Notes from my visit to an aerial film company that flies racing-style drones for car, bike and sports scenes.

They want a 5-inch FPV cinematic quadcopter: a small four-rotor aircraft, flown through goggles, with a clean picture. We would build 2,000 a year.

**What it carries**
- A flight camera 20 mm wide, with M2 side threads 16 mm apart. It sees 155° corner to corner in 16:9, about 135° across the width. No blade may show. The pilot sets the tilt from level to at least 45° up.
- Its transmitter: 33.5 × 33.5 × 13 mm, M2 holes on a 25.5 mm square, with two 130 mm RP-SMA antennas.
- A 160 g action camera on the usual two fingers (3 mm thick, 15 mm round, M5 bolt).
- A 245 g six-cell pack (22.2 V, XT60 plug), held by a strap up to 25 mm wide and 2 mm thick.

**Targets**
- 488 g without pack and action camera.
- 15 N of thrust from each rotor, in bursts of up to 5 s. Otherwise hover and cruise.
- Propellers on and antennas off, it fits a case pocket of 350 × 300 × 65 mm.
- Their stock of spares must fit: propellers with a 5 mm bore for M5 shafts, and motors with four M3 threads on a 16 mm circle.
- They crash often. A damaged arm must be changed in the field without soldering or opening the electronics.
- The transmitter's memory card and the USB-C port for settings must be reachable without tools.

It flies outdoors in dry weather, over grass and dust, in air up to 40 °C.

We have the usual shop for this trade: CNC machining, sheet and laminate cutting, printing, plastics and rubber moulding, motor winding and board assembly, plus suppliers for radio gear, castings, extrusions, bearings and fasteners.

The designer's answer:

**Where the rotors go**

I start with the picture, because it fixes the plan of the aircraft. A five-inch propeller sweeps about 130 mm. The camera sees 67.5° to each side of its axis. The tightest layout is a square with the motors 133 mm apart both ways. With the lens about 41 mm ahead of the front motor line, its front blades begin only 66° off the axis, so they show. The body would also lie under the discs and block their wash.

So I keep 133 mm from front to rear, which leaves 3.3 mm between the discs, and spread the motors sideways to 182 mm in front and 174 mm behind. With the camera level, the blades now begin 74° off the axis, and the body has a free lane 52 mm wide in front and 44 mm behind. Spreading to the full 350 mm of the case would put each front motor 19 mm further out. That makes the free arm 78 mm long instead of 59 mm and cuts its stiffness to (59/78)³ = 43%, for a view that is already clear.

**Thrust, torque and current**

I expect about 0.93 kg in the air: 526 g of aircraft, 245 g of pack and 160 g of camera. Each rotor hovers at 2.3 N. Four times 15 N is 60 N, or 6.6 times the weight.

I estimate that a three-blade propeller of 3.5 inch pitch needs 0.15 N m at 29,300 rpm for 15 N, and 0.024 N m at 11,500 rpm in the hover. A gearbox would need a motor faster still, so I drive directly with an outrunner: stator 22 mm across and 7 mm high, 12 teeth, 14 magnets, wound for 2,050 rpm/V. That gives 60/(2π × 2,050) = 4.66 mN m/A. Full thrust takes 32 A, against 26 A steady (0.12 N m) and 43 A peak (0.2 N m). At 29,300 rpm the back EMF is 14.3 V, which leaves 7.9 V for resistance and battery sag.

The base and bell are turned from 7075. Two 684 bearings sit in the base's column. A steel ring in the bell closes the magnets' flux. The shaft is 42CrMo4, pressed into the bell; the seat holds about 2.5 N m against the 0.2 N m peak. Thrust pulls the shaft up against an O-ring under the lower bearing, which also takes out the play, so the bell will rise a little under load.

The propellers are moulded polycarbonate. At 32,000 rpm a blade of about 0.96 g, centred at 32.5 mm, pulls 0.00096 × 0.0325 × 3,351² = 350 N. Over some 18 mm² near the root that is about 20 MPa, with lift bending on top, against a yield of 62 MPa.

**A frame that is also the heat sink**

A one-piece frame plate would be simple, but one bent arm would scrap it and the body would have to be opened. I use four separate arms, 5 mm thick, between a 2 mm bottom plate and a 3 mm centre plate. A phenolic key plate on the four stack screws locates their roots. Each arm has a clamp screw and a standoff screw, and shares a third screw on the centre line with its opposite number. The four standoffs over the arms have hexagonal feet, 5.5 mm across the flats, in slots 1.5 mm deep in the centre plate, so they can't turn with their locked screws.

Carbon laminate is the obvious rival and is much lighter. For the arms and the centre plate I choose aluminium because it also leads away the heat of the power boards: through the centre plate to the arms, which lie in the propellers' wash. The arms are milled 7075. The centre plate is 6061, soft enough for press nuts to clinch. I pay for this choice in mass.

The top and bottom plates lie outside that path, so they are carbon laminate. In 7075 they would weigh about 56 g; carbon saves 56 × (1 − 1.6/2.8) = 24 g. Pockets 1 mm deep lighten both plates.

At 15 N the worst section is the rear arm at its clamp hole, 9 mm of metal by 5 mm: 15 × 64.6 / 37.4 = 26 MPa. The same section yields at about 290 N on the foot. The front arm's stiffness is 3 × 71,000 × 115 / 59³ = 119 N/mm. With about 50 g at its end it rings near 245 Hz.

**The body, from nose to tail**

The pack goes on top, because underneath it would need long legs and would land first. Four standoffs that rise 22 mm from the centre plate, and two of 30 mm at the tail, carry the 2 mm top plate. They clear the two-board stack, whose screws end 4 mm under the plate, so the strap passes between. Its slot is 30 mm long and 2.7 mm high. The XT60 socket looks up through the plate behind the pack.

Two milled cheeks hold the camera in soft inserts. The upper screw is the pivot; the lower one runs in an arc that stops it at 0° and 50°. The transmitter sits right behind, with its sides open for cooling and for its card. The action camera base is clamped between the cheeks and the top plate. The tail block carries the antenna sockets, the satellite receiver and the control antenna.

Ten soft pieces per aircraft make 20,000 a year, so I mould them in TPU instead of printing them. That asks for draft and for sensible parting lines. The side panels are moulded PC-ABS and snap onto the standoffs and the socket's spacers. The left one has a 12.8 × 6.9 mm window for a USB-C plug. The battery pad is die-cut rubber, and the wire covers are sawn PVC channel.

**Boards and wires**

The speed controller is the lower board. The flight controller above it is smaller, so the lands for phase wires and battery leads stay open to the iron from above. A bridge loses 2.7 W at 26 A; through its pad of 9 K/W that is 24 K above the centre plate. A spark filter under the socket has its own pad. Three phase wires run along each arm under a cover. Two 4 mm battery leads run forward from the filter, with the capacitor tied to them. The antenna leads pass beside the stack to the tail.

**Building and mending**

Motors are built first. Bottom plate, key plate and centre plate go onto the stack screws, and the arms slide in from the sides. Standoffs, feet and motors follow, then the boards, transmitter, nose and tail. The spark filter is soldered in while the body is open; then come the top plate, panels, antennas and propellers.

To change an arm, the pilot peels off the wire cover, takes out four motor screws and three frame screws from below with one 2 mm key, and draws the arm out sideways. The motor stays on its wires.

**Check against the brief**

- **Mass, 488 g:** missed. I estimate 526 g, to be weighed, with the top and bottom plates in carbon. The other 38 g would have to come out of the metal that cools the boards, and how much of it they can spare has to be worked out with the board on its bench. So I ask the buyer whether 526 g will do.
- **15 N per rotor for 5 s:** to be tested. Torque is within the peak. Four rotors take 4 × 0.15 × 3,068 / 22.2 = 83 A before losses through a 60 A plug, so this is for bursts only, and the plug's heating over 5 s has to be measured too. I estimate the hottest switches at 129 °C after 10 s at 43 A, against a limit of 150 °C. Their packages are small for the current, so the board goes on a bench first.
- **No blade in the picture:** about 6° clear by geometry from the front glass; to be tested with a camera.
- **Tilt:** met, 0 to 50° where 45° is asked.
- **Case:** met, 312 × 263 × 55.5 mm in a pocket of 350 × 300 × 65 mm.
- **Camera, transmitter, antennas, action camera, plug and strap:** met. The inserts stand 20 mm apart and take screws 16 mm apart; the transmitter's spacers form a 25.5 mm square; the tail has two RP-SMA sockets; the action camera base has 3.2 mm slots for the 3 mm fingers and a 5.2 mm hole for the M5 bolt; the plug is an XT60; and the 25 × 2 mm strap has its slot of 30 × 2.7 mm.
- **Spare motors and propellers:** met, 16 mm circle and M5.
- **Arm change:** to be tested. Nothing is soldered and all screws come out from below, but the standoff screw is thread-locked into its post. A plain round post would probably turn with it, as its upper screw isn't locked; a side panel would then have to come off so that the post can be held, and that opens the electronics. So the centre plate keys these four posts, which costs some milling and leaves them about 2° of play either way. A trial has to show that the 2 mm key frees every locked screw.
- **Card and USB-C:** met. The card's slot lies open ahead of the left panel, and the panel's 12.8 × 6.9 mm window passes a plug with a 12.35 × 6.5 mm grip.
- **Air at 40 °C:** to be tested with the board.

Weak spots remain. The rotors pass the arms' 245 Hz at 14,700 rpm, not far above hover, so balance and gyro filtering matter, and footage flown at that speed has to show a clean picture. A hard crash bends an arm. The motors are open to the dust they will fly over, so their bearings must be ordered with shields, and a run in dust has to show that they last. A new motor needs soldering. The propellers need an overspeed test. On a full pack, 25.2 V, a free rotor would reach 2,050 × 25.2 = 51,700 rpm, so I set the flight controller to cap the rotors at 32,000 rpm, which still allows 15 N, and the test must go beyond that. It reads their speeds from the speed controller. The model that follows doesn't have the cut of 38 g; the overspeed test, the other open tests above and the buyer's answer on the mass hold up its release.

design.py (build123d, millimetres) builds the pieces and their assembly, and ends with product, the parts list, where each made piece names the folder of its shop programs. Its other words: bodies: what moves as one, the first standing still; joins: how the copies of a body hold; joints: a tree, each at 0 in the pose drawn; holds_by: the pair that keeps a setting, or hand, or load; stops: copies that meet at the end of a range; cables: drawn only; order: each copy with the way it comes from, and how far; show: about six seconds of the product at work; carries: the load of its use; yearly: how many are made in a year; spec: the ratings, loads, sizes and flows of such a product; drives: what moves each axis; tools: tool points with their payload; balances: it walks, flies, swims or balances. Part 1 of 2:

FILE: design.py
"""Five-inch cinematic FPV quadcopter. x points to its left, y aft and z up; the feet stand on z = 0."""

import functools
import math

from build123d import *


YEARLY = 2000

# ---- Rotor axes of the left side: place, and the heading of the arm
FRONT_MOTOR, FRONT_SWEEP = (91, -66.5), -10
REAR_MOTOR, REAR_SWEEP = (87, 66.5), 30

# ---- Levels of the frame
BOTTOM_T, ARM_T, CENTRE_T, TOP_T, PAD_T, HEADROOM = 2, 5, 3, 2, 3, 22
Z_BOTTOM = 8
Z_ARM = Z_BOTTOM + BOTTOM_T
Z_MOTOR = Z_ARM + ARM_T
Z_DECK = Z_MOTOR + CENTRE_T
Z_TOP = Z_DECK + HEADROOM
Z_ROOF = Z_TOP + TOP_T

# ---- Screws of the frame, left side
M2_HOLE, M25_HOLE, M3_HOLE, LEAD_IN = 2.2, 2.7, 3.2, 0.3
NOSE_SCREW, FRONT_POST, MID_POST, TAIL_POST = (14.2, -77.5), (14.2, -37), (15, 20), (8.5, 70)
FRONT_CLAMP, REAR_CLAMP = (26.7, -55.3), (31, 34.2)
FRONT_ROOT_Y, REAR_ROOT_Y = -55.3, 34.2
STACK_Y, STACK_PITCH = -10, 20
VTX_Y, VTX_PITCH, VTX_W, VTX_H, VTX_LIFT, VTX_RECESS = -57.3, 25.5, 33.5, 13, 2.5, 2.2
SOCKET_Y, SOCKET_SCREW_X = 61, 10.4
CLINCH_D, CLINCH_H, CLINCH_SHANK, CLINCH_SEAT = 6.3, 1.5, 4.2, 6.5  # M3 self-clinching nut: the plate's metal flows into the groove of its shank
VTX_SPACER_D, VTX_SPACER_SHANK, VTX_SPACER_PRESS = 4, 3, 0.09  # over the crests of the knurl
STANDOFF_D, STANDOFF_THREAD, STANDOFF_DRILL, STANDOFF_BREAK, STANDOFF_KNURL = 5, 7, 9.5, 0.3, 4
POST_KEY_AF, POST_KEY_T, POST_SLOT, POST_SLOT_HEADING = 5.5, 1.5, (3, 5.6), 75  # a hexagon under each post over the arms, in a slot of the centre plate

# ---- Plates: left halves, from nose to tail
CORNER_R = 1.3
TOP_HALF = [(9.4, -63.8), (9.4, -80.9), (16, -80.9), (18.2, -79), (18.2, -75.7), (17, -73.5), (17, -41.3), (20.5, -38.7), (20.5, -35.2), (17, -31.5),
            (17, -3.5), (21, 6.3), (18.9, 24), (15.6, 24), (14, 46.3), (16.7, 49.5), (14.3, 75.2), (12.6, 77.2), (12.1, 82.5)]
BOTTOM_HALF = [(15, -82.5), (17.5, -80), (17.5, -63), (21.5, -60), (31, -61.3), (33.3, -58), (33, -50), (21, -47), (20.5, -34), (23, -27), (23, 9), (20.5, 15), (20.5, 20.3), (37.5, 31),
               (38.5, 34), (34, 42), (26.5, 38.5), (16.2, 38.5), (12.8, 72), (11.6, 74.5), (10.8, 91)]
CENTRE_HALF = [(15.5, -74.2), (17, -72.5), (17, -59.7), (29.5, -61.4), (32.3, -59), (33.6, -50), (22, -47.3), (18.2, -44.5), (18.2, 18.8), (36, 29.9),
               (37.6, 33.6), (33, 41.9), (26.5, 38.5), (6, 38.5), (6, 54.5)]  # under the panels; its tongue takes the spark filter's heat
KEY_HALF = [(1.5, -42), (11, -32.3), (20.5, -32.3), (22.8, -27), (22.8, 9), (20.5, 15), (11, 15), (1.5, 24.5)]  # keys the four arm roots
KEY_WINDOW = [(1.5, -36.5), (9.5, -28.8), (19, -28.8), (19, -23.5), (6.5, -23.5), (6.5, -16.5), (19, -16.5), (19, -3.5), (6.5, -3.5), (6.5, 3.5), (19, 3.5), (18, 11.5),
              (9.5, 11.5), (1.5, 19.5)]
CENTRE_WINDOWS = [[(8.5, -71), (8.5, -61.5)], [(6, -46), (6, -15.5), (14, -15.5), (14, -4.5), (6, -4.5), (6, 24)]]
TIE_WINDOW = [(2.7, 38.5), (2.7, 42.5)]  # clears the capacitor's tie
POCKET_DEPTH, POCKET_R = 1, 2.6
TOP_POCKETS = [[(13, -60), (13, -42)], [(13, -32), (13, -4), (16.5, 5), (15.5, 15)], [(12, 25), (10.5, 53)]]  # in the underside
BOTTOM_POCKETS = [[(10.5, -79), (10.5, -63)], [(6, -31), (6, -16), (18.5, -16), (18.5, -4), (6, -4), (6, 14)], [(12.5, 41.5), (10, 65)], [(8, 75), (7.5, 87)]]
ROOT_GAP = 0.1
FRONT_ROOT = [(21, -47), (20.5, -32.4), (11, -32.4), (ROOT_GAP, -43.6), (ROOT_GAP, -59.7), (17.5, -59.7)]
REAR_ROOT = [(20.5, 20.3), (20.5, 15.1), (11, 15.1), (ROOT_GAP, 26.1), (ROOT_GAP, 38.5), (26.5, 38.5)]
FRONT_ROOT_WINDOW = [(3, -49.5), (17.5, -49.5), (17.5, -42), (10.5, -42), (8.3, -39), (3, -44.5)]
REAR_ROOT_WINDOW = [(5, 26), (8.5, 23), (16.5, 27), (19, 35), (5, 35)]
ARM_HEAD = [(-11.5, -4.5), (-7, -9.6), (0.2, -9.1), (9.1, -12), (11, -10.3), (8.9, -4.2), (9.2, 2.9), (16.9, 11), (15.3, 13.4), (0, 9.4), (-7.4, 11.3),
            (-11.8, 7.2), (-12, 4.5)]  # along and across the arm, about the rotor axis
MOTOR_PCD, MOTOR_CLEAR = 16, 6.5  # the 16 x 16 face of 22xx motors: four M3 on a 16 mm circle
XT60_W, XT60_T, XT60_H, XT60_CUT, XT60_PITCH = 15.6, 8.1, 16, 2.4, 7.2  # XT60 battery plug

# ---- Battery pad
PAD_HALF = [(6.3, -59.5), (16.2, -48.4), (16.2, -43), (10.4, -39.8), (10.4, -34.2), (16.3, -30.6), (16.4, -3.3), (20.6, 7.2), (19, 15.5), (11.3, 17.4),
            (11.3, 22.6), (14.5, 25), (12.9, 40.6), (1, 50.5)]
PAD_SHIELD = [(0, -54), (7.5, -45.8), (7.5, -30.3), (0, -22.5), (-7.5, -30.3), (-7.5, -45.8)]
PAD_CHEVRON = [(0, 5.4), (9, -1.7), (9, 10.4), (0, 18.4), (-9, 10.4), (-9, -1.7)]
PAD_WING = [(2, -17), (12, -27), (12, -13), (2, -3.5)]
PAD_SLOT = [(2.1, 22.3), (7, 18.8), (7, 37.8), (2.1, 42)]
PAD_WINDOWS = [PAD_SHIELD, PAD_CHEVRON, *([(side * x, y) for x, y in window] for window in (PAD_WING, PAD_SLOT) for side in (1, -1))]
PAD_R, PAD_WINDOW_R = 1.5, 1.2

# ---- Nose cheek and camera: (y, z)
CHEEK_IN, CHEEK_OUT, CHEEK_NOSE_X, CHEEK_CREASE_Y = 11, 17, 14, -80
CHEEK_POST_Y, CHEEK_R, CHEEK_BEVEL, CHEEK_THREAD, CHEEK_DRILL = -74.8, 1.1, 0.5, 7, 9.5
Z_MOUNT, Z_RAIL = 37.5, 34.3
NOSE_TIP, CHIN_FRONT, CHIN_BACK = (-108.6, 29.6), (-104.8, 18.3), (-91, Z_ARM)
CHEEK_SIDE = [(-81, Z_ROOF), (-99.8, Z_ROOF), NOSE_TIP, CHIN_FRONT, CHIN_BACK, (CHEEK_POST_Y, Z_ARM), (CHEEK_POST_Y, Z_RAIL), (-44.7, Z_RAIL),
              (-41.9, Z_TOP), (-53.8, Z_TOP), (-53.8, Z_MOUNT), (-81, Z_MOUNT)]
CHEEK_WINDOW = [(-85.5, 39), (-97.7, 39), (-105.2, 28.9), (-101.8, 20), (-90.5, 13.5), (-85, 13.5), (-80.8, 18.5), (-80.8, 31.5)]
CHEEK_SLOPE = (CHEEK_OUT - CHEEK_NOSE_X) / (CHEEK_CREASE_Y - NOSE_TIP[0])
CHIN_ANGLE = math.degrees(math.atan2(CHIN_BACK[1] - CHIN_FRONT[1], CHIN_BACK[0] - CHIN_FRONT[0]))
CHIN = Pos(0, *CHIN_FRONT) * Rot(CHIN_ANGLE, 0, 0)
CHIN_SCREW, SKID_T, SKID_WALL = (13.1, 8), 2.2, 1.1
SKID_SOLE = [(-1.2, 0), (-0.8, -SKID_T), (17, -SKID_T), (20.7, 0), (19.8, 2.2), (16.1, 0)]
SKID_FENCE = [(-1.2, 0), (-0.8, -SKID_T), (17, -SKID_T), (20.7, 0), (19.7, 2.5), (1.5, 2.9)]
CAMERA_W, CAMERA_PIVOT, CAMERA_TILT, TILT_TRAVEL = 20, (-88.8, 34.8), 25, 25
CAMERA_SCREW_PITCH, CAMERA_SCREW_LEAD = 16, 3.5
CAMERA_BODY = [(-6, 4.5), (3.5, 4.5), (8.3, 1), (8.3, -17.5), (-6, -17.5)]
LENS_Z, LENS_Y, LENS_D, BARREL_D = -5.5, -18.7, 22.5, 17
INSERT_OUT, INSERT_LIP = 13.3, 1.2
INSERT_GRIP = 0.15  # the soft plug is squeezed all round by the cheek's window, so that the camera can't shake
INSERT_CHEVRON = [(-100.8, 32.8), (-89.8, 26.8), (-83, 27.4), (-83, 25.4), (-89.8, 24.6), (-101.8, 31.2)]

# ---- Action camera base: the usual three lugs, for two fingers 3 thick and 15 round on an M5 bolt
MOUNT_FLANGE = [(-80.9, Z_TOP), (-80.9, 38.6), (-79.8, Z_MOUNT), (-55, Z_MOUNT), (-54, 38.6), (-54, Z_TOP)]
MOUNT_LIP = [(-80.8, Z_MOUNT), (-79, Z_MOUNT), (-79, 42.6), (-83, 42.6), (-83.3, Z_TOP)]
MOUNT_LUG = [(-82.6, 42.6), (-64.2, 42.6), (-65.2, 51), (-72.5, 55.5), (-77.2, 55.5)]
MOUNT_WINGS, MOUNT_BEVEL = [(9, -83), (10.7, -81)], 0.5
MOUNT_HALF_W, MOUNT_SLOT, MOUNT_MID_T, MOUNT_BOLT, MOUNT_BOLT_D, MOUNT_FINGER_R = 9.1, 3.2, 3, (-72, 49.3), 5.2, 7.8

# ---- Side panel: (y, z)
PANEL_X, PANEL_WALL, PANEL_KNEE_Y, PANEL_TAPER, PANEL_FRONT_X = 20.6, 1.6, 12, 0.098, 18.6
Z_PANEL_TOP, Z_PANEL_LOW, Z_PANEL_DECK, Z_SKIRT = Z_TOP - 0.1, Z_MOTOR + 0.2, Z_DECK + 0.1, 8.2
PANEL_SIDE = [(-41.6, Z_PANEL_TOP), (-50.2, 22.4), (-46.8, 21.8), (-44, Z_PANEL_DECK), (-39, Z_PANEL_DECK), (-32, Z_PANEL_LOW), (15.5, Z_PANEL_LOW),
              (17, Z_PANEL_DECK), (38.8, Z_PANEL_DECK), (38.8, Z_SKIRT), (74, Z_SKIRT), (74, 21), (81, 30.8), (75, Z_PANEL_TOP), (48.5, Z_PANEL_TOP),
              (46.5, 37), (30.5, 36.7), (26, Z_PANEL_TOP), (3.5, Z_PANEL_TOP), (1, 37.3), (-29, 37.3), (-31.5, Z_PANEL_TOP)]
PANEL_BULGE, BULGE_H = [(-35, 15), (16.5, 15), (8, 29.5), (-27.5, 29.5)], 3.4
PANEL_SCOOP, SCOOP_DEPTH = [(-29.5, 30), (3.5, 30), (7, 44), (-35, 44)], 1
REAR_SCOOP, REAR_SCOOP_DEPTH = [(19.5, 30), (54, 30), (62, 44), (11, 44)], 0.5
PANEL_STEP = [(-46.5, 16), (-36, 16), (-34, 25.5), (-44.5, 25.5)]
PANEL_PLAQUE = [(43, 19), (68.5, 19), (76, 31), (72.5, 37), (60, 37), (56, 26), (43, 26)]
USB_WINDOW = (STACK_Y, 32.4, 12.8, 6.9)  # passes the 12.35 x 6.5 grip of a USB-C plug
HOOD_PLAN, HOOD_TUNNEL = [(18.7, 19), (27.6, 24.7), (22.9, 33.9), (17.5, 35.2)], [(12, 16.9), (25.6, 25.5), (32, 25.9), (32, 34.8), (12, 36)]
Z_HOOD, Z_TUNNEL = 22.8, 20.8
# Each jaw is 4.2 long, tapers from 0.9 to 0.7 and spreads 0.3, which strains it 2%; the third clip holds the tail by the socket's spacer
CLIP_LEVELS, CLIP_H, CLIP_JAW, CLIP_TIP, CLIP_CATCH, CLIP_PAST, CLIP_ROOT, CLIP_ROOT_R = (28, 32.5, 37), 3, 0.9, 0.65, 0.3, 1.8, 3.1, 0.7
LEDGES, LEDGE_T = ((-24, -17), (-3, -0.2)), 1.2  # carry the light strip under the strap slot

# ---- Tail block and antennas
SMA_AT, ANTENNA_SPLAY, ANTENNA_RISE, SMA_D, SMA_AF = (6, 98.3, 20.7), 18.2, 27.8, 6.35, 8  # RP-SMA, 1/4-36
SMA_HOLE, SMA_WALL, SMA_NUT_T, SMA_OUT = 6.5, 2, 1.8, 7.5
SMA_HEX_T, SMA_POCKET_AF, SMA_POCKET_RISE = 2.4, 8.05, 7.5  # a pocket keys the hexagon of each socket
TAIL_FRONT_Y, TAIL_X, TAIL_WALL, TAIL_ROOF_Y, TAIL_PAD_X, TAIL_PAD_Y = 66, 11.9, 1.6, 82.7, 14.3, 74.3
SHUT_OFF = 3  # degrees of lean where the halves of a mould meet in an opening: the tail's open front and the panels' wire tunnels
TAIL_SLEEVE_D = 7.4
TAIL_EAR, TAIL_EAR_X = [(82.8, 31), (89.8, 31), (92.6, 36.7), (89, 42.5), (82.8, 42.3)], (8.4, 11.3)
TAIL_FORK, TAIL_FORK_X = [(96, Z_SKIRT), (115.3, Z_SKIRT), (118.4, 11), (118.4, 14.6), (115.5, 17.3), (96, 16.6)], (10.7, 13.3)
DIPOLE_AT, DIPOLE_SPAN, DIPOLE_WIRE, DIPOLE_SLOT, DIPOLE_DISH = (114, 12.7), 52, 1.1, (0.8, 4), (4.6, 0.6)
GPS_SIZE, GPS_AT, GPS_TILT, GPS_GRIP = (16, 12, 4.6), (83.2, 30.7), 45, 0.25  # under the sloping roof, aft of the top plate
ANTENNA_START, ANTENNA_NECK, ANTENNA_CAP_W = 2.3, 109.5, 11.2

# ---- Foot and wire cover
FOOT_WALL, FOOT_BEVEL, PEG_TOP, PEG_SOLE, PEG_CORE = 1.8, 0.8, 18, 10, 7.4
COVER_L, COVER_FROM = 36.5, 18
COVER_SECTION = [(-4.5, 0), (-3.2, 0), (-3.2, 2), (-2.5, 2.8), (2.5, 2.8), (3.2, 2), (3.2, 0), (4.5, 0), (4.5, 2.4), (3.1, 4), (-3.1, 4), (-4.5, 2.4)]

# ---- Motor 2207, 12 teeth and 14 poles; z from the top of the arm
BEARING_BORE, BEARING_D, BEARING_W, BEARING_INNER_D, BALL_PCD, BALL_D = 4, 9, 4, 5.6, 6.4, 1.6  # 684
LUG_D, LUG_T, BASE_HUB_D, BASE_SHOULDER_D, COLUMN_D, COLUMN_BORE, BEARING_SEAT, BASE_MOUTH = 5.8, 3.3, 14, 12.6, 11, 7.8, 8.99, 9.3
Z_STATOR, STATOR_D, STATOR_H, TEETH, POLES = 7, 22, 7, 12, 14
Z_COLUMN = Z_STATOR + STATOR_H
Z_LOWER_BEARING, Z_UPPER_BEARING = 3.6, Z_COLUMN - BEARING_W
YOKE_D, TOOTH_W, SHOE_T, SLOT_MOUTH, COIL_W, COIL_OVER = 13.2, 2, 0.7, 1.3, 3.3, 1.3
MAGNET_BORE, RING_BORE, RING_D, MAGNET_H, MAGNET_ARC, Z_RING = 22.4, 24.4, 26.6, 7.5, 21, (5, 14.3)
RIB_BORE, MAGNET_PLAY, RING_PRESS = 23.6, 0.06, 0.08  # ribs in the flux ring space the magnets
PUTTY_SIZE, PUTTY_ARC = (0.4, 1.2), 20  # its place and amount differ from bell to bell
Z_BELL, Z_BELL_WEB, Z_BELL_RIM, Z_BELL_TOP = 4.6, 15.7, 17, 18.5
BELL_D, BELL_D_LOW, BELL_D_HIGH, BELL_Z_WIDE, BELL_ROOM, BELL_PAD_D = 29, 27.6, 26.9, 10.3, 24, 12
WINDOWS, WINDOW_R, WINDOW_BEVEL = 5, 0.8, 0.25
BELL_WINDOW = [(6.3, -1.4), (8.3, -3), (12.4, -1.9), (12.4, 1.9), (8.3, 3), (6.3, 1.4)]
BELL_SECTOR = [(6.3, -1), (8.7, -1.1), (11.5, -4.6), (12.4, -1.6), (12.4, 1.6), (11.5, 4.6), (8.7, 1.1), (6.3, 1)]
SHAFT_D, SHAFT_PRESS, SHAFT_PROP_D, SHAFT_JOURNAL = 5, 5.025, 4.97, 3.99  # M5 propeller shaft; 180 MPa on the press seat hold 2.5 N m
SHOULDER_D, SHOULDER_H, COLLAR_D = 5.4, 0.4, 7.6  # the shoulder lies on the inner ring, and the collar takes the pull of the nut
Z_SHAFT, Z_THREAD, Z_SHAFT_TOP = 2.8, 25, 33.6
SHAFT_HOLLOW, SHAFT_HOLLOW_DEPTH, SHAFT_TAP_DEPTH, SHAFT_DRILL_DEPTH = 2.5, 12, 4.5, 6.5
WASHER_T, PROPELLER_NUT_H = 0.5, 7.1

# ---- Propeller 5.1 x 3.5, three blades: radius, leading y and z, trailing y and z, thickness, camber, and near the root the trailing edge's thickness
HUB_D, HUB_H, HUB_BORE, BLADES = 13, 7.2, 5, 3
HUB_CORE_D, HUB_CORE_R, HUB_CORE_H, HUB_MOUTH_D, HUB_MOUTH_H = 1.7, 4.4, 5.6, 5.3, 1.5
BLADE_ROOT = [(4, 4.7, 5.1, -4.8, 2.1, 5, 0.5, 2.2), (6, 3.9, 5.5, -4.2, 1.9, 4, 0.5, 1.3), (7.5, 3.9, 5.8, -4.3, 1.7, 2.9, 0.4, 0.7),
              (9, 4.2, 6, -4.8, 1.5, 2.6, 0.4, 0.5)]  # it flares into the hub, in line with the blade's pull
BLADE = [*BLADE_ROOT, (15, 5.3, 6.6, -6.6, 1.1, 2, 0.6, 0.4), (23, 5.9, 6.6, -7, 1.1, 1.7, 0.7),
         (33, 5.9, 6.2, -6.6, 1.3, 1.5, 0.6), (44, 5.4, 5.6, -5.8, 1.9, 1.35, 0.45), (53, 4.8, 5, -5.3, 2.3, 1.3, 0.35), (59, 3.7, 4.5, -5, 2.4, 1.25, 0.25),
         (62.7, 1.6, 3.9, -4.9, 2.45, 1.2, 0.15), (64.7, -2, 3.1, -4.8, 2.5, 1.15, 0.05)]
BLADE_NOSE, BLADE_TAPER, TRAILING_EDGE = 1, 1, 0.3
BLADE_WALL = 1.05  # between nose and taper the blade is nowhere thinner, so that it fills

# ---- Boards
BOARD_T, DAMPER_D, DAMPER_NECK, DAMPER_LIP, SHORT_LIP, M3_NUT_H = 1.6, 5.5, 4, 2.4, 0.8, 2.4
Z_DAMPERS = (Z_DECK + M3_NUT_H, Z_DECK + M3_NUT_H + BOARD_T + 2 * DAMPER_LIP)
Z_ESC, Z_FC = (z + DAMPER_LIP for z in Z_DAMPERS)
ESC_SIZE, FC_SIZE, BOARD_R, FILTER_SIZE, FILTER_R, FILTER_Y = (37.6, 43), (31, 31), 2, (26.4, 18.5), 1.5, -5.55
TAB_X, TAB_Y, TAB_R, TAB_SLOT_Y = (1, 6.9), 30, 0.8, 22  # two tabs take the battery leads, with a slot between them
PHASE_X, PHASE_Y, BATTERY_PAD, BATTERY_HOLE = (8.2, 12.3, 16.4), 19.6, (4, 25), 3.1
HEAT_PAD_SIZE, HEAT_PAD_AT, FILTER_HEAT_PAD_Y = (12, 7.6), (12.1, 17.3), 50.3
CAPACITOR_D, CAPACITOR_L, CAPACITOR_PITCH, CAPACITOR_LEAD, CAPACITOR_GAP, CAPACITOR_LAP = 10, 20, 5, 0.6, 2.5, 2.2
TIE_Y, TIE_W, TIE_T, TIE_HEAD, BATTERY_LEAD_D = 40.2, 2.5, 0.9, (4.4, 4, 3.4), 4
Z_CAPACITOR = Z_ESC + BOARD_T / 2
Z_TIED = Z_CAPACITOR + math.sqrt((CAPACITOR_D + BATTERY_LEAD_D) ** 2 / 4 - BATTERY_PAD[0] ** 2)
Z_FILTER = Z_ROOF - XT60_H - BOARD_T
FILTER_PAD, XT60_PIN = (BATTERY_PAD[0], -10.3), 3.5
SOCKET_SPACER_D = 4.5
RECEIVER_SIZE, RECEIVER_Y, Z_RECEIVER = (12, 19, 3.2), 52, Z_ARM - POCKET_DEPTH
LED_SIZE, LED_AT, Z_LED, LED_SOCKET, LED_PAD, LED_PITCH = (3, 24, 1.2), (16.3, -12), 36, (3, 4.2, 2.9), (13.6, 13.3), 1.4


# ---- Sketch helpers
def both_sides(half):
    return [*half, *((-x, y) for x, y in reversed(half))]


def pair(place):
    return [place, (-place[0], place[1])]


def square(y, pitch):
    return [(sx * pitch / 2, y + sy * pitch / 2) for sy in (-1, 1) for sx in (1, -1)]


def turned(points, angle, at=(0, 0)):
    c, s = math.cos(math.radians(angle)), math.sin(math.radians(angle))
    return [(at[0] + u * c - v * s, at[1] + u * s + v * c) for u, v in points]


def inset(points, by):
    """The polygon with every side moved inward."""
    if sum(a[0] * b[1] - a[1] * b[0] for a, b in zip(points, points[1:] + points[:1])) < 0:
        by = -by
    out = []
    for a, b, c in zip(points[-1:] + points[:-1], points, points[1:] + points[:1]):
        n, m = (Vector(p[1] - q[1], q[0] - p[0]).normalized() for p, q in ((a, b), (b, c)))
        out.append(tuple(Vector(b) + (n + m) * (by / (1 + n.dot(m))))[:2])
    return out


def outline(points, radius=0):
    with BuildSketch() as sketch:
        Polygon(*points, align=None)
        if radius:
            fillet(sketch.vertices(), radius)
    return sketch.sketch


def lofted(*sections):
    """A faceted solid through (plane, polygon) sections."""
    with BuildPart() as part:
        for plane, points in sections:
            with BuildSketch(plane):
                Polygon(*points, align=None)
        loft(ruled=True)
    return part.part


def at_z(z):
    return Plane.XY.offset(z)


def at_x(x):
    return Plane.YZ.offset(x)


def draft(depth, degrees=0.7):
    return depth * math.tan(math.radians(degrees))


def rectangle(u0, u1, v0, v1):
    return [(u0, v0), (u1, v0), (u1, v1), (u0, v1)]


ON_BASE = (Align.CENTER, Align.CENTER, Align.MIN)
UNDER = (Align.CENTER, Align.CENTER, Align.MAX)
MOTOR_SCREWS = [turned([(MOTOR_PCD / 2, 0)], 45 + 90 * k)[0] for k in range(4)]
STACK_SCREWS, VTX_SCREWS = square(STACK_Y, STACK_PITCH), square(VTX_Y, VTX_PITCH)
POSTS = pair(FRONT_POST) + pair(MID_POST)
CLAMP_SCREWS = [*pair(FRONT_CLAMP), *pair(REAR_CLAMP), (0, FRONT_ROOT_Y), (0, REAR_ROOT_Y)]
TOP_SCREWS = pair(NOSE_SCREW) + POSTS + pair(TAIL_POST)
SOCKET_SCREWS = pair((SOCKET_SCREW_X, SOCKET_Y))
CLIP_POSTS = [(*FRONT_POST, STANDOFF_D), (*MID_POST, STANDOFF_D), (*SOCKET_SCREWS[0], SOCKET_SPACER_D)]
HEAT_PADS = [(x, STACK_Y + way * y) for way in (-1, 1) for x, y in pair(HEAT_PAD_AT)]
XT60_SECTION = [(XT60_W / 2, -XT60_T / 2), (XT60_W / 2, XT60_T / 2), (XT60_CUT - XT60_W / 2, XT60_T / 2), (-XT60_W / 2, XT60_T / 2 - XT60_CUT),
                (-XT60_W / 2, XT60_CUT - XT60_T / 2), (XT60_CUT - XT60_W / 2, -XT60_T / 2)]


def mouths(part, *sizes):
    """The rims of the holes of these diameters."""
    return [edge for edge in part.edges().filter_by(GeomType.CIRCLE) if edge.is_closed and round(2 * edge.radius, 2) in sizes]


def pockets(halves):
    with BuildSketch() as sketch:
        for half in halves:
            add(outline(both_sides(half), POCKET_R))
    return sketch.sketch


def make_top_plate():
    with BuildPart() as plate:
        with BuildSketch():
            add(outline(both_sides(TOP_HALF), CORNER_R))
            with Locations((0, SOCKET_Y)):
                add(outline(inset(XT60_SECTION, -0.5), CORNER_R), mode=Mode.SUBTRACT)
            with Locations(*TOP_SCREWS):
                Circle(M3_HOLE / 2, mode=Mode.SUBTRACT)
            with Locations(*SOCKET_SCREWS):
                Circle(M25_HOLE / 2, mode=Mode.SUBTRACT)
        extrude(amount=TOP_T)
        with BuildSketch():
            add(pockets(TOP_POCKETS))
        extrude(amount=POCKET_DEPTH, mode=Mode.SUBTRACT)
        chamfer(mouths(plate, M25_HOLE, M3_HOLE), LEAD_IN)
    return plate.part


def make_bottom_plate():
    with BuildPart() as plate:
        with BuildSketch():
            add(outline(both_sides(BOTTOM_HALF), CORNER_R))
            with Locations(*TOP_SCREWS, *CLAMP_SCREWS, *STACK_SCREWS):
                Circle(M3_HOLE / 2, mode=Mode.SUBTRACT)
        extrude(amount=BOTTOM_T)
        with BuildSketch(at_z(BOTTOM_T)):
            add(pockets(BOTTOM_POCKETS))
        extrude(amount=-POCKET_DEPTH, mode=Mode.SUBTRACT)
        chamfer(mouths(plate, M3_HOLE), LEAD_IN)
    return plate.part


def make_centre_plate():
    with BuildPart() as plate:
        with BuildSketch():
            add(outline(both_sides(CENTRE_HALF), CORNER_R))
            with Locations(*POSTS, *STACK_SCREWS):
                Circle(M3_HOLE / 2, mode=Mode.SUBTRACT)
            with Locations(*VTX_SCREWS):
                Circle(VTX_SPACER_SHANK / 2, mode=Mode.SUBTRACT)
            add(pockets(CENTRE_WINDOWS), mode=Mode.SUBTRACT)
            add(outline(both_sides(TIE_WINDOW), CORNER_R), mode=Mode.SUBTRACT)
        extrude(amount=CENTRE_T)
        with Locations(*((x, y, CENTRE_T) for x, y in CLAMP_SCREWS)):  # the press nuts lie flush under the phase wires
            CounterBoreHole(CLINCH_SHANK / 2, CLINCH_SEAT / 2, CLINCH_H)
        chamfer(mouths(plate, VTX_SPACER_SHANK, M3_HOLE), LEAD_IN)
        with BuildSketch(at_z(CENTRE_T)):  # slots keep the posts from turning with their locked screws
            for x, y in POSTS:
                with Locations((x, y)):
                    SlotCenterToCenter(*POST_SLOT, rotation=math.copysign(POST_SLOT_HEADING, x))
        extrude(amount=-POST_KEY_T, mode=Mode.SUBTRACT)
    return plate.part


def make_key_plate():
    with BuildPart() as plate:
        with BuildSketch():
            add(outline(both_sides(KEY_HALF), CORNER_R))
            with Locations(*STACK_SCREWS):
                Circle(M3_HOLE / 2, mode=Mode.SUBTRACT)
            add(outline(both_sides(KEY_WINDOW), CORNER_R), mode=Mode.SUBTRACT)
        extrude(amount=ARM_T)
        chamfer(mouths(plate, M3_HOLE), LEAD_IN)
    return plate.part


def arm(root, window, head, motor, sweep, holes, root_y):
    with BuildPart() as part:
        with BuildSketch():
            add(outline(root + turned(head, sweep, motor), CORNER_R))
            add(outline(window, CORNER_R), mode=Mode.SUBTRACT)
            with Locations(*holes, *turned(MOTOR_SCREWS, sweep, motor), (0, root_y)):  # left and right arm share the screw on the centre line
                Circle(M3_HOLE / 2, mode=Mode.SUBTRACT)
            with Locations(motor):
                Circle(MOTOR_CLEAR / 2, mode=Mode.SUBTRACT)
        extrude(amount=ARM_T)
        chamfer(mouths(part, M3_HOLE), LEAD_IN)
    return part.part


def make_front_arm():
    return arm(FRONT_ROOT, FRONT_ROOT_WINDOW, [(u, -v) for u, v in reversed(ARM_HEAD)], FRONT_MOTOR, FRONT_SWEEP, [FRONT_CLAMP, FRONT_POST], FRONT_ROOT_Y)


def make_rear_arm():
    return arm(REAR_ROOT, REAR_ROOT_WINDOW, ARM_HEAD[::-1], REAR_MOTOR, REAR_SWEEP, [REAR_CLAMP, MID_POST], REAR_ROOT_Y)


def make_battery_pad():
    with BuildPart() as pad:
        with BuildSketch():
            add(outline(both_sides(PAD_HALF), PAD_R))
            for window in PAD_WINDOWS:
                add(outline(window, PAD_WINDOW_R), mode=Mode.SUBTRACT)
        extrude(amount=PAD_T)
    return pad.part


def make_wire_cover():
    with BuildPart() as cover:
        with BuildSketch(Plane.YZ):
            Polygon(*COVER_SECTION, align=None)
        extrude(amount=COVER_L)
    return cover.part


def drill_point(d):
    return d / 2 / math.tan(math.radians(59))


def tapped_hole(d, pitch, thread, drilled):
    """A blind tapped hole that enters at z = 0 and runs to -z."""
    core = d - pitch
    with BuildPart() as hole:
        with BuildSketch(Plane.XZ):
            Polygon((0, 0), (d / 2, 0), (d / 2, -thread), (core / 2, -thread), (core / 2, -drilled), (0, -drilled - drill_point(core)), align=None)
        revolve(axis=Axis.Z)
    return hole.part


def standoff(length, key=0):
    """Its foot is knurled, to be held while its screws are driven; a key is a hexagon of this height below z = 0."""
    with BuildPart() as post:
        Cylinder(STANDOFF_D / 2, length, align=ON_BASE)
        chamfer(post.edges().filter_by(GeomType.CIRCLE).sort_by(Axis.Z)[1 if key else 0:], STANDOFF_BREAK)
        if key:
            with BuildSketch():
                RegularPolygon(POST_KEY_AF / 2, 6, major_radius=False)
            extrude(amount=-key)
        with Locations(Pos(0, 0, length)):
            add(tapped_hole(3, 0.5, STANDOFF_THREAD, STANDOFF_DRILL), mode=Mode.SUBTRACT)
        with Locations(Pos(0, 0, -key) * Rot(180, 0, 0)):
            add(tapped_hole(3, 0.5, STANDOFF_THREAD + key, STANDOFF_DRILL + key), mode=Mode.SUBTRACT)
    return post.part


def make_standoff():
    return standoff(HEADROOM, POST_KEY_T)


def make_tail_standoff():
    return standoff(Z_TOP - Z_ARM)


# ---- Nose: these pieces, the panels and the tail block share the airframe's datum
def cheek_x(y):
    return min(CHEEK_OUT, CHEEK_OUT + (y - CHEEK_CREASE_Y) * CHEEK_SLOPE)


def cheek_profile():
    with BuildSketch() as sketch:
        Polygon(*CHEEK_SIDE, align=None)
        inner = [CHEEK_SIDE[k] for k in (6, 10, 11)]
        fillet([v for v in sketch.vertices() if any(math.dist((v.X, v.Y), p) < 0.01 for p in inner)], CHEEK_R)
        add(outline(CHEEK_WINDOW, CHEEK_R + 0.5), mode=Mode.SUBTRACT)
    return sketch.sketch


def other_hand(piece):
    with BuildPart() as part:
        add(piece)
        mirror(about=Plane.YZ, mode=Mode.REPLACE)
    return part.part


@functools.cache
def make_left_cheek():
    slant = Plane((CHEEK_OUT, CHEEK_CREASE_Y, 0), z_dir=(1, -CHEEK_SLOPE, 0))
    with BuildPart() as cheek:
        with BuildSketch(at_x(CHEEK_IN)):
            add(cheek_profile())
        extrude(amount=CHEEK_OUT - CHEEK_IN)
        split(bisect_by=slant, keep=Keep.BOTTOM)
        face = max(cheek.faces().filter_by(slant), key=lambda f: f.area)
        brow = [e for e in face.outer_wire().edges() if e.center().Y < -85 and e.center().Z > CHIN_FRONT[1]]
        flank = cheek.faces().filter_by(Plane.YZ).sort_by(Axis.X)[-1]
        rail = [e for e in flank.edges() if e.center().Y > CHEEK_POST_Y - 0.1 and e.center().Z < Z_RAIL + 0.1]
        chamfer(brow + rail + list(face.inner_wires()[0].edges()), CHEEK_BEVEL)
        with Locations(Pos(*NOSE_SCREW, Z_MOUNT), Pos(*NOSE_SCREW, Z_ARM) * Rot(180, 0, 0)):
            add(tapped_hole(3, 0.5, CHEEK_THREAD, CHEEK_DRILL), mode=Mode.SUBTRACT)
        with Locations(CHIN * Pos(*CHIN_SCREW)):
            Cylinder(1, 5, align=ON_BASE, mode=Mode.SUBTRACT)
    return cheek.part


def make_right_cheek():
    return other_hand(make_left_cheek())


def lower_camera_screw(tilt):
    """(y, z) of the screw that runs in the slot, with the camera raised by tilt from where it is drawn."""
    return turned([(0, -CAMERA_SCREW_PITCH)], -CAMERA_SCREW_LEAD - tilt, CAMERA_PIVOT)[0]


def insert_openings():
    with BuildSketch() as sketch:
        with Locations(CAMERA_PIVOT):
            Circle(1.05)
        with BuildLine(mode=Mode.PRIVATE) as path:  # the slot runs on aft of the screw, down to a level camera
            ThreePointArc(*(lower_camera_screw(t) for t in (-TILT_TRAVEL + 0.3, 0, TILT_TRAVEL - 0.3)))
        SlotArc(path.wire(), M2_HOLE)
    return sketch.sketch


@functools.cache
def make_left_insert():
    with BuildPart() as insert:
        with BuildSketch(at_x(CAMERA_W / 2)):
            add(outline(inset(CHEEK_WINDOW, -INSERT_LIP), CHEEK_R + 0.5 + INSERT_LIP))
        extrude(amount=CHEEK_IN - CAMERA_W / 2)
        with BuildSketch(at_x(CHEEK_IN)):
            add(outline(inset(CHEEK_WINDOW, -INSERT_GRIP), CHEEK_R + 0.5 + INSERT_GRIP))
        extrude(amount=INSERT_OUT - CHEEK_IN)
        chamfer(insert.edges().group_by(Axis.X)[-1], LEAD_IN)
        with BuildSketch(at_x(INSERT_OUT)):
            Polygon(*INSERT_CHEVRON, align=None)
        extrude(amount=-0.7, mode=Mode.SUBTRACT)
        with BuildSketch(at_x(INSERT_OUT)):
            add(insert_openings())
        extrude(amount=-CHEEK_IN, mode=Mode.SUBTRACT)
    return insert.part


def make_right_insert():
    return other_hand(make_left_insert())


@functools.cache
def make_left_skid():
    """y runs aft along the chin, and z into the cheek."""
    def flank(gap):
        return Plane((cheek_x(CHIN_FRONT[0]) + gap, 0, 0), z_dir=(Rot(-CHIN_ANGLE, 0, 0) * Pos(1, -CHEEK_SLOPE, 0)).position)

    with BuildPart() as skid:
        with BuildSketch(at_x(CHEEK_IN)):
            Polygon(*SKID_FENCE, align=None)
        extrude(amount=8)
        split(bisect_by=flank(0.05), keep=Keep.TOP)
        with BuildSketch(at_x(CHEEK_IN - 0.3)):
            Polygon(*SKID_SOLE, align=None)
        extrude(amount=8)
        split(bisect_by=flank(SKID_WALL), keep=Keep.BOTTOM)
        with Locations(CHIN_SCREW):
            Hole(M2_HOLE / 2, SKID_T)
    return skid.part


def make_right_skid():
    return other_hand(make_left_skid())


def make_action_camera_base():
    z_lug, z_tip = MOUNT_LUG[0][1], MOUNT_LUG[-1][1]
    lean = draft(z_tip - z_lug, 0.6)
    lugs = [(-MOUNT_HALF_W, -MOUNT_MID_T / 2 - MOUNT_SLOT), (-MOUNT_MID_T / 2, MOUNT_MID_T / 2), (MOUNT_MID_T / 2 + MOUNT_SLOT, MOUNT_HALF_W)]
    with BuildPart() as base:
        with BuildSketch(Plane.XZ.offset(55)):
            for x0, x1 in lugs:
                Polygon((x0, z_lug), (x1, z_lug), (x1 - lean, z_tip), (x0 + lean, z_tip), align=None)
        extrude(amount=35)
        with BuildSketch(Plane.YZ):
            Polygon(*MOUNT_LUG, align=None)
        extrude(amount=CHEEK_IN, both=True, mode=Mode.INTERSECT)
        flanks = base.faces().sort_by(Axis.X)
        chamfer([edge for face in (flanks[0], flanks[-1]) for edge in face.edges() if edge.center().Z > z_lug + 0.1], MOUNT_BEVEL)
        with BuildSketch(Plane.YZ):
            with Locations(MOUNT_BOLT):
                Circle(MOUNT_BOLT_D / 2)
        extrude(amount=CHEEK_IN, both=True, mode=Mode.SUBTRACT)
        with BuildSketch(Plane.YZ):  # the neck stands in the top plate's notch
            Polygon(*rectangle(MOUNT_LIP[1][0], MOUNT_LUG[1][0], Z_TOP, z_lug), align=None)
            Polygon(*MOUNT_LIP, align=None)
        extrude(amount=MOUNT_HALF_W, both=True)
        with BuildSketch(at_z(Z_TOP)):  # the lip spreads in front of the plate's horns
            Polygon(*both_sides(MOUNT_WINGS), align=None)
        extrude(amount=z_lug - Z_TOP, taper=1)
        for side in (1, -1):  # room for the fingers' round ends
            with BuildSketch(at_x(side * MOUNT_MID_T / 2)):
                with Locations(MOUNT_BOLT):
                    Circle(MOUNT_FINGER_R)
            extrude(amount=side * MOUNT_SLOT, mode=Mode.SUBTRACT)
        with BuildSketch(Plane.YZ):  # the flange is clamped between cheeks and top plate
            Polygon(*MOUNT_FLANGE, align=None)
        extrude(amount=CHEEK_OUT, both=True)
        with Locations(*((x, y, Z_TOP) for x, y in pair(NOSE_SCREW))):
            Hole(M3_HOLE / 2, 3)
    return base.part


# ---- Side panels
def panel_x(y):
    return min(PANEL_X, PANEL_X - (y - PANEL_KNEE_Y) * PANEL_TAPER)


@functools.cache
def panel_skin(wall=0):
    """All that lies inboard of the left panel's outer face, or of its inner face."""
    (y0, z0), (y1, z1) = PANEL_SIDE[:2]
    rake = (y0 - y1) / (z0 - z1)
    rear = Plane((PANEL_X - wall - PANEL_TAPER * -PANEL_KNEE_Y, 0, 0), x_dir=(-PANEL_TAPER, 1, 0), z_dir=(1, PANEL_TAPER, 0))
    side = at_x(PANEL_X - wall)
    with BuildPart() as skin:
        with BuildSketch(side):
            Polygon(*rectangle(-70, 100, -10, 60), align=None)
        extrude(amount=-30)
        split(bisect_by=Plane((PANEL_FRONT_X - wall, y0, z0), z_dir=(1, -0.4, 0.4 * rake)), keep=Keep.BOTTOM)
        split(bisect_by=rear, keep=Keep.BOTTOM)
        add(lofted((side.offset(0.5), inset(PANEL_SCOOP, -1)), (side.offset(-SCOOP_DEPTH), inset(PANEL_SCOOP, 2 * SCOOP_DEPTH))), mode=Mode.SUBTRACT)
        add(lofted((side.offset(-1), inset(PANEL_BULGE, -1)), (side.offset(BULGE_H), inset(PANEL_BULGE, BULGE_H))))
        if not wall:
            add(lofted((side.offset(-0.8), inset(PANEL_STEP, -0.8)), (side.offset(0.7), inset(PANEL_STEP, 0.7))))
            add(lofted((rear.offset(0.2), inset(REAR_SCOOP, -0.4)), (rear.offset(-REAR_SCOOP_DEPTH), inset(REAR_SCOOP, 2 * REAR_SCOOP_DEPTH))), mode=Mode.SUBTRACT)
            add(lofted((rear.offset(-0.2), inset(PANEL_PLAQUE, -0.2)), (rear.offset(0.3), inset(PANEL_PLAQUE, 0.3))))
    return skin.part


def hood_tunnel():
    with BuildPart() as tunnel:
        with BuildSketch(at_z(Z_MOTOR)):
            Polygon(*HOOD_TUNNEL, align=None)
        extrude(amount=10)
        split(bisect_by=Plane((24, 0, Z_TUNNEL), z_dir=(draft(1, SHUT_OFF), 0, 1)), keep=Keep.BOTTOM)
        split(bisect_by=Plane((*HOOD_TUNNEL[0], Z_MOTOR + 0.5), z_dir=(draft(1, SHUT_OFF), 0, -1)), keep=Keep.BOTTOM)
    return tunnel.part


def clip_bores():
    with BuildPart() as bores:
        with BuildSketch(at_z(CLIP_LEVELS[0] - CLIP_H / 2)):
            for x, y, d in CLIP_POSTS:
                r, root = d / 2 + 0.02, CLIP_ROOT - CLIP_ROOT_R
                with Locations((x, y)):
                    Circle(r)
                    Rectangle(root, 2 * r, align=(Align.MIN, Align.CENTER))
                with Locations(*((x + root, y + side * (r - CLIP_ROOT_R)) for side in (1, -1))):  # frees the jaws back to their round roots
                    Circle(CLIP_ROOT_R)
        extrude(amount=40)
    return bores.part


@functools.cache
def panel(window):
    with BuildPart() as hood:  # covers the rear phase wires where they enter
        with BuildSketch(at_z(Z_PANEL_DECK)):
            Polygon(*HOOD_PLAN, align=None)
        extrude(amount=6)
        split(bisect_by=Plane((PANEL_X, 0, Z_HOOD), z_dir=(0.08, 0, 1)), keep=Keep.BOTTOM)
        split(bisect_by=Plane((*HOOD_PLAN[1], Z_HOOD - 1.8), z_dir=(0.35, -0.5, 0.8)), keep=Keep.BOTTOM)
    with BuildPart() as clips:  # snap over the standoffs and the socket's spacer
        for x, y, d in CLIP_POSTS:
            root, tip, mouth = panel_x(y) - PANEL_WALL / 2, x - CLIP_PAST, d / 2 - CLIP_CATCH
            flare = (CLIP_JAW - CLIP_TIP) * (root - tip) / (CLIP_ROOT + CLIP_PAST)
            for z in CLIP_LEVELS:
                sections = ((root, d / 2 + CLIP_TIP + flare, CLIP_H / 2), (tip, d / 2 + CLIP_TIP, CLIP_H / 2 - draft(root - tip)))
                add(lofted(*((at_x(at), rectangle(y - w, y + w, z - h, z + h)) for at, w, h in sections)))
            with BuildSketch(at_z(Z_DECK)):
                Polygon((x, y - mouth), (x - 1.3, y - mouth), (tip - 0.1, y - mouth - 0.35), (tip - 0.1, y + mouth + 0.35), (x - 1.3, y + mouth), (x, y + mouth), align=None)
            extrude(amount=HEADROOM, mode=Mode.SUBTRACT)
        add(clip_bores(), mode=Mode.SUBTRACT)
        add(panel_skin(), mode=Mode.INTERSECT)
    with BuildPart() as shell:
        with BuildSketch(Plane.YZ):
            Polygon(*PANEL_SIDE, align=None)
            if window:
                with Locations(USB_WINDOW[:2]):
                    RectangleRounded(*USB_WINDOW[2:], 1.5, mode=Mode.SUBTRACT)
        extrude(amount=30)
        add(panel_skin(), mode=Mode.INTERSECT)
        add(hood.part)
        add(panel_skin(PANEL_WALL), mode=Mode.SUBTRACT)
        add(hood_tunnel(), mode=Mode.SUBTRACT)
        add(clips.part)
        for y0, y1 in LEDGES:
            add(lofted(*((at_x(x), rectangle(y0, y1, Z_LED - LEDGE_T + thinner, Z_LED)) for x, thinner in ((PANEL_X - PANEL_WALL + 0.2, 0), (LED_AT[0] - LED_SIZE[0] / 2, 0.1)))))
    return shell.part


def make_left_panel():
    return panel(True)


def make_right_panel():
    return other_hand(panel(False))


# ---- Tail block
def antenna_way(side):
    splay, rise = math.radians(ANTENNA_SPLAY), math.radians(ANTENNA_RISE)
    return Vector(side * math.sin(splay) * math.cos(rise), math.cos(splay) * math.cos(rise), math.sin(rise))


def sma_seat(side):
    way = antenna_way(side)
    return Plane((side * SMA_AT[0], *SMA_AT[1:]), x_dir=Vector(0, 0, 1).cross(way).cross(way), z_dir=way)

def tail_hull(half_width, taper, wall=0):
    """The faceted hood of the tail, or with a wall the room in it."""
    with BuildPart() as hull:
        with BuildSketch(at_z(Z_SKIRT - bool(wall))):
            Polygon(*rectangle(-20, 20, 60, 110), align=None)
        extrude(amount=Z_TOP - wall - Z_SKIRT + bool(wall))
        facets = [Plane((0, TAIL_FRONT_Y, Z_TOP), z_dir=(0, -1, draft(1, SHUT_OFF))), Plane((0, TAIL_ROOF_Y, Z_TOP), z_dir=(0, 1, 1)).offset(-wall)]
        for side in (1, -1):
            facets += [Plane((side * half_width, TAIL_PAD_Y, Z_SKIRT), z_dir=(side, taper, 0.012)).offset(-wall),
                       sma_seat(side).offset(-SMA_WALL * bool(wall)),
                       Plane((side * SMA_AT[0], 101.2, 15.5), z_dir=(side * 0.33, 1, 0.015)).offset(-wall)]
        for facet in facets:
            split(bisect_by=facet, keep=Keep.BOTTOM)
    return hull.part


def sma_key(side):
    """The wall thickens round a pocket that takes four flats of the socket's hexagon, and is open below."""
    wall, corner = sma_seat(side).offset(-SMA_WALL), SMA_POCKET_AF / math.sqrt(3)
    with BuildPart() as key:
        with BuildSketch(wall.offset(1)):
            Polygon(*rectangle(-SMA_POCKET_RISE - 1, 10, -12, 12), align=None)
        extrude(amount=-SMA_HEX_T - 1)
        split(bisect_by=Plane(wall.origin - wall.x_dir * SMA_POCKET_RISE, z_dir=(wall.z_dir.X, wall.z_dir.Y, 0.015)), keep=Keep.TOP)
        split(bisect_by=Plane.YZ, keep=Keep.TOP if side > 0 else Keep.BOTTOM)
        with BuildSketch(wall):
            flank = [(-corner / 2, SMA_POCKET_AF / 2), (corner / 2, SMA_POCKET_AF / 2), (11, SMA_POCKET_AF / 2 + draft(9))]
            Polygon((-corner, 0), *flank, *((u, -v) for u, v in reversed(flank)), align=None)
        extrude(amount=SMA_HEX_T + 1, both=True, mode=Mode.SUBTRACT)
    return key.part


@functools.cache
def tail_room():
    with BuildPart() as room:
        add(tail_hull(TAIL_X, 0, TAIL_WALL))
        for side in (1, -1):
            add(sma_key(side), mode=Mode.SUBTRACT)
    return room.part


def tail_rebate():
    """Room for the end of the bottom plate, and the notch for the receiver's antenna lead."""
    with BuildPart() as rebate:
        with BuildSketch(at_z(Z_SKIRT - 1)):
            Polygon(*both_sides([(20, 55), (20, TAIL_PAD_Y - 0.3), (12.3, TAIL_PAD_Y - 0.3), (11.8, 75.5), (11, 91.3)]), align=None)
        extrude(amount=Z_ARM - Z_SKIRT + 1)
        low, high = Z_SKIRT - 1, DIPOLE_AT[1] + 1.2
        notch = rectangle(-1, 1, 97, 105)
        add(lofted((at_z(low), inset(notch, -draft(high - low, SHUT_OFF))), (at_z(high), notch)))
    return rebate.part


def sma_hole(side):
    with BuildPart() as hole:
        with BuildSketch(sma_seat(side).offset(-SMA_WALL)):
            Circle(SMA_HOLE / 2)
        extrude(amount=SMA_WALL)
    return hole.part


def dipole_slot(side):
    """The slit in one prong of the fork, in a dish on its outer face."""
    (dish, depth), (inner, outer) = DIPOLE_DISH, TAIL_FORK_X
    floor = Plane((side * (outer - depth), *DIPOLE_AT), x_dir=(0, 0, 1), z_dir=(side, 0, 0))
    with BuildPart() as slot:
        with BuildSketch(floor):
            SlotOverall(DIPOLE_SLOT[1], DIPOLE_SLOT[0])
        extrude(amount=inner - outer)
        with BuildSketch(floor):
            Circle(dish / 2)
        extrude(amount=depth + 0.2, taper=-30)
        extrude(slot.faces().sort_by(Axis(floor.origin, floor.z_dir))[-1], amount=20)
    return slot.part


def fin(profile, span, side):
    """A plate along the airframe, thinning upward for draft."""
    low, high = min(z for y, z in profile), max(z for y, z in profile)
    lean = draft(high - low)
    with BuildPart() as part:
        with BuildSketch(Plane.XZ.offset(-70)):
            Polygon(*((side * x, z) for x, z in ((span[0], low), (span[1], low), (span[1] - lean, high), (span[0] + lean, high))), align=None)
        extrude(amount=-60)
        with BuildSketch(Plane.YZ):
            Polygon(*profile, align=None)
        extrude(amount=20, both=True, mode=Mode.INTERSECT)
    return part.part


@functools.cache
def make_tail_block():
    with BuildPart() as flanks:  # stand flush with the panels
        add(tail_hull(TAIL_PAD_X, 0.04))
        split(bisect_by=Plane((0, TAIL_PAD_Y, Z_SKIRT), z_dir=(0, -1, 0.012)), keep=Keep.BOTTOM)
        split(bisect_by=Plane((0, TAIL_PAD_Y + 0.1, 21), z_dir=(0, -9.8, 7)), keep=Keep.BOTTOM)
        for side in (1, -1):
            split(bisect_by=Plane((side * 13.8, 80, 24), z_dir=(side, 0.04, 0.33)), keep=Keep.BOTTOM)
    height = Z_TOP - Z_ARM
    with BuildPart() as tail:
        add(tail_hull(TAIL_X, 0))
        add(tail_hull(panel_x(TAIL_PAD_Y) - PANEL_WALL - 0.2, PANEL_TAPER))
        add(flanks.part)
        for side in (1, -1):
            add(fin(TAIL_EAR, TAIL_EAR_X, side))
            add(fin(TAIL_FORK, TAIL_FORK_X, side))
        add(tail_room(), mode=Mode.SUBTRACT)
        add(tail_rebate(), mode=Mode.SUBTRACT)
        for side in (1, -1):  # jaws that grip the satellite receiver
            jaw = rectangle(side * (GPS_SIZE[0] / 2 - GPS_GRIP), side * (TAIL_X - 1), GPS_AT[0] - 2, GPS_AT[0] + 3)
            add(lofted((at_z(GPS_AT[1] - 2), jaw), (at_z(Z_TOP - 1), inset(jaw, -draft(10)))) & tail_hull(TAIL_X, 0, TAIL_WALL / 2))
        with Locations(*((x, y, Z_ARM) for x, y in pair(TAIL_POST))):
            Cone(TAIL_SLEEVE_D / 2, TAIL_SLEEVE_D / 2 + draft(height, 0.55), height - 1, align=ON_BASE)
            Cone(STANDOFF_D / 2 + draft(height, 0.55), STANDOFF_D / 2, height, align=ON_BASE, mode=Mode.SUBTRACT)
        for side in (1, -1):
            add(sma_hole(side), mode=Mode.SUBTRACT)
            add(dipole_slot(side), mode=Mode.SUBTRACT)
    return tail.part


# ---- Feet: z = 0 is the floor, and x runs out along the arm
@functools.cache
def make_foot_a():
    rim, waist = inset(ARM_HEAD, -FOOT_WALL), Z_BOTTOM + FOOT_BEVEL
    neck = rectangle(-20, -10.5, -4.75, 4.75)
    with BuildPart() as foot:
        add(lofted((at_z(Z_BOTTOM), inset(rim, FOOT_BEVEL)), (at_z(waist), rim), (at_z(Z_MOTOR), inset(rim, draft(Z_MOTOR - waist)))))
        add(lofted((at_z(Z_ARM), inset(ARM_HEAD, -0.05)), (at_z(Z_MOTOR), inset(ARM_HEAD, -0.05 - draft(ARM_T)))), mode=Mode.SUBTRACT)
        add(lofted((at_z(Z_ARM), neck), (at_z(Z_MOTOR), inset(neck, -draft(ARM_T)))), mode=Mode.SUBTRACT)
        with BuildPart() as peg:
            with BuildSketch():
                Rectangle(PEG_SOLE, PEG_SOLE)
                chamfer(vertices(), 1)
            with BuildSketch(at_z(Z_BOTTOM)):
                Rectangle(PEG_TOP, PEG_TOP)
                chamfer(vertices(), 2)
            loft(ruled=True)
            with Locations(*MOTOR_SCREWS):
                Cone(3.4, 3.1, Z_BOTTOM, align=ON_BASE, mode=Mode.SUBTRACT)
        with Locations((0, 0, 3)):  # cored from above, under the shaft screw
            Cone(PEG_CORE / 2 - 1.2, PEG_CORE / 2, Z_ARM - 3, align=ON_BASE, mode=Mode.SUBTRACT)
        with Locations(*((x, y, Z_BOTTOM) for x, y in MOTOR_SCREWS)):
            Cylinder(M3_HOLE / 2, BOTTOM_T, align=ON_BASE, mode=Mode.SUBTRACT)
    return foot.part


def make_foot_b():
    with BuildPart() as foot:
        add(make_foot_a())
        mirror(about=Plane.XZ, mode=Mode.REPLACE)
    return foot.part


# ---- Motor
def base_plan():
    with BuildSketch() as plan:
        Circle(BASE_HUB_D / 2)
        for angle in (45, 135):
            SlotCenterToCenter(MOTOR_PCD, LUG_D, rotation=angle)
        fillet([v for v in plan.vertices() if abs(math.hypot(v.X, v.Y) - BASE_HUB_D / 2) < 0.01 and abs(v.Y) > 0.1], 1.6)
    return plan.sketch


def make_motor_base():
    with BuildPart() as base:
        with BuildSketch():
            add(base_plan())
        extrude(amount=LUG_T)
        Cylinder(BASE_SHOULDER_D / 2, Z_STATOR, align=ON_BASE)
        Cylinder(COLUMN_D / 2 - 0.02, Z_COLUMN, align=ON_BASE)
        chamfer(base.edges().group_by(Axis.Z)[-1], 0.3)
        with BuildSketch(Plane.XZ):  # two bearing seats with a shoulder between them
            seat, mouth, neck, z_seat = BEARING_SEAT / 2, BASE_MOUTH / 2, COLUMN_BORE / 2, Z_LOWER_BEARING + BEARING_W
            Polygon((0, 0), (mouth + 0.3, 0), (mouth, 0.3), (mouth, Z_LOWER_BEARING - 0.5), (seat, Z_LOWER_BEARING - 0.1), (seat, z_seat), (neck, z_seat),
                    (neck, Z_UPPER_BEARING), (seat, Z_UPPER_BEARING), (seat, Z_COLUMN - 0.3), (seat + 0.2, Z_COLUMN), (0, Z_COLUMN), align=None)
        revolve(axis=Axis.Z, mode=Mode.SUBTRACT)
        with Locations(*MOTOR_SCREWS):
            Cylinder(1.5, LUG_T, align=ON_BASE, mode=Mode.SUBTRACT)
    return base.part


def bell_openings():
    """One window and the open sector beside it."""
    with BuildSketch() as sketch:
        add(outline(BELL_WINDOW, WINDOW_R))
        add(outline(turned(BELL_SECTOR, 180 / WINDOWS), WINDOW_R))
    return sketch.sketch


def make_motor_bell():
    bore = SHAFT_D / 2
    with BuildPart() as bell:
        with BuildSketch(Plane.XZ.rotated((0, 0, 180))):
            with BuildLine():
                ThreePointArc((BELL_D_LOW / 2, Z_BELL), (BELL_D / 2, BELL_Z_WIDE), (BELL_D_HIGH / 2, Z_BELL_RIM))
                Polyline((BELL_D_HIGH / 2, Z_BELL_RIM), (BELL_PAD_D / 2, Z_BELL_TOP), (bore, Z_BELL_TOP),
                         (bore, Z_BELL_WEB + 0.2), (bore + 0.15, Z_BELL_WEB), (BELL_ROOM / 2, Z_BELL_WEB),
                         (BELL_ROOM / 2, Z_RING[1]), (RING_D / 2, Z_RING[1]), (RING_D / 2, Z_BELL + 0.3), (RING_D / 2 + 0.15, Z_BELL), (BELL_D_LOW / 2, Z_BELL))
            make_face()
        revolve(axis=Axis.Z)
        with BuildSketch(at_z(Z_BELL_WEB - 0.5)):
            with PolarLocations(0, WINDOWS):
                add(bell_openings())
        extrude(amount=4, mode=Mode.SUBTRACT)
        spokes = max(bell.faces().filter_by(GeomType.CONE), key=lambda face: face.area)
        chamfer(spokes.inner_wires().sort_by(SortBy.LENGTH)[:WINDOWS].edges(), WINDOW_BEVEL)
    return bell.part


def ring_grooves():
    """The bore of the flux ring, with a groove for each magnet."""
    half, facets = MAGNET_ARC / 2 + math.degrees(MAGNET_PLAY / RING_BORE), 4
    groove = [(RIB_BORE, -half), *((RING_BORE, half * (2 * k / facets - 1)) for k in range(facets + 1)), (RIB_BORE, half)]
    return [turned([(d / 2, 0)], 360 * pole / POLES + angle)[0] for pole in range(POLES) for d, angle in groove]


def make_flux_ring():
    with BuildPart() as ring:
        with BuildSketch(at_z(Z_RING[0])):
            Circle((RING_D + RING_PRESS) / 2)
            Polygon(*ring_grooves(), align=None, mode=Mode.SUBTRACT)
        extrude(amount=Z_RING[1] - Z_RING[0])
        chamfer(ring.edges().filter_by(GeomType.CIRCLE).group_by(Axis.Z)[-1], LEAD_IN)
    return ring.part


SHAFT_PROFILE = [(SHAFT_JOURNAL / 2 - 0.2, Z_SHAFT), (SHAFT_JOURNAL / 2, Z_SHAFT + 0.3), (SHAFT_JOURNAL / 2, Z_COLUMN), (SHOULDER_D / 2, Z_COLUMN),
                 (SHOULDER_D / 2, Z_COLUMN + SHOULDER_H), (COLLAR_D / 2, Z_COLUMN + SHOULDER_H), (COLLAR_D / 2, Z_BELL_WEB),
                 (SHAFT_PRESS / 2, Z_BELL_WEB), (SHAFT_PRESS / 2, Z_BELL_TOP - 0.3), (SHAFT_PROP_D / 2, Z_BELL_TOP),
                 (SHAFT_PROP_D / 2, Z_THREAD - 0.2), (SHAFT_D / 2, Z_THREAD), (SHAFT_D / 2, Z_SHAFT_TOP - 0.5), (SHAFT_D / 2 - 0.5, Z_SHAFT_TOP)]


def make_motor_shaft():
    with BuildPart() as shaft:
        with BuildSketch(Plane.XZ):
            Polygon((0, Z_SHAFT), *SHAFT_PROFILE, (SHAFT_HOLLOW / 2, Z_SHAFT_TOP), (SHAFT_HOLLOW / 2, Z_SHAFT_TOP - SHAFT_HOLLOW_DEPTH),
                    (0, Z_SHAFT_TOP - SHAFT_HOLLOW_DEPTH - drill_point(SHAFT_HOLLOW)), align=None)
        revolve(axis=Axis.Z)
        with Locations(Pos(0, 0, Z_SHAFT) * Rot(180, 0, 0)):
            add(tapped_hole(2.5, 0.45, SHAFT_TAP_DEPTH, SHAFT_DRILL_DEPTH), mode=Mode.SUBTRACT)
    return shaft.part
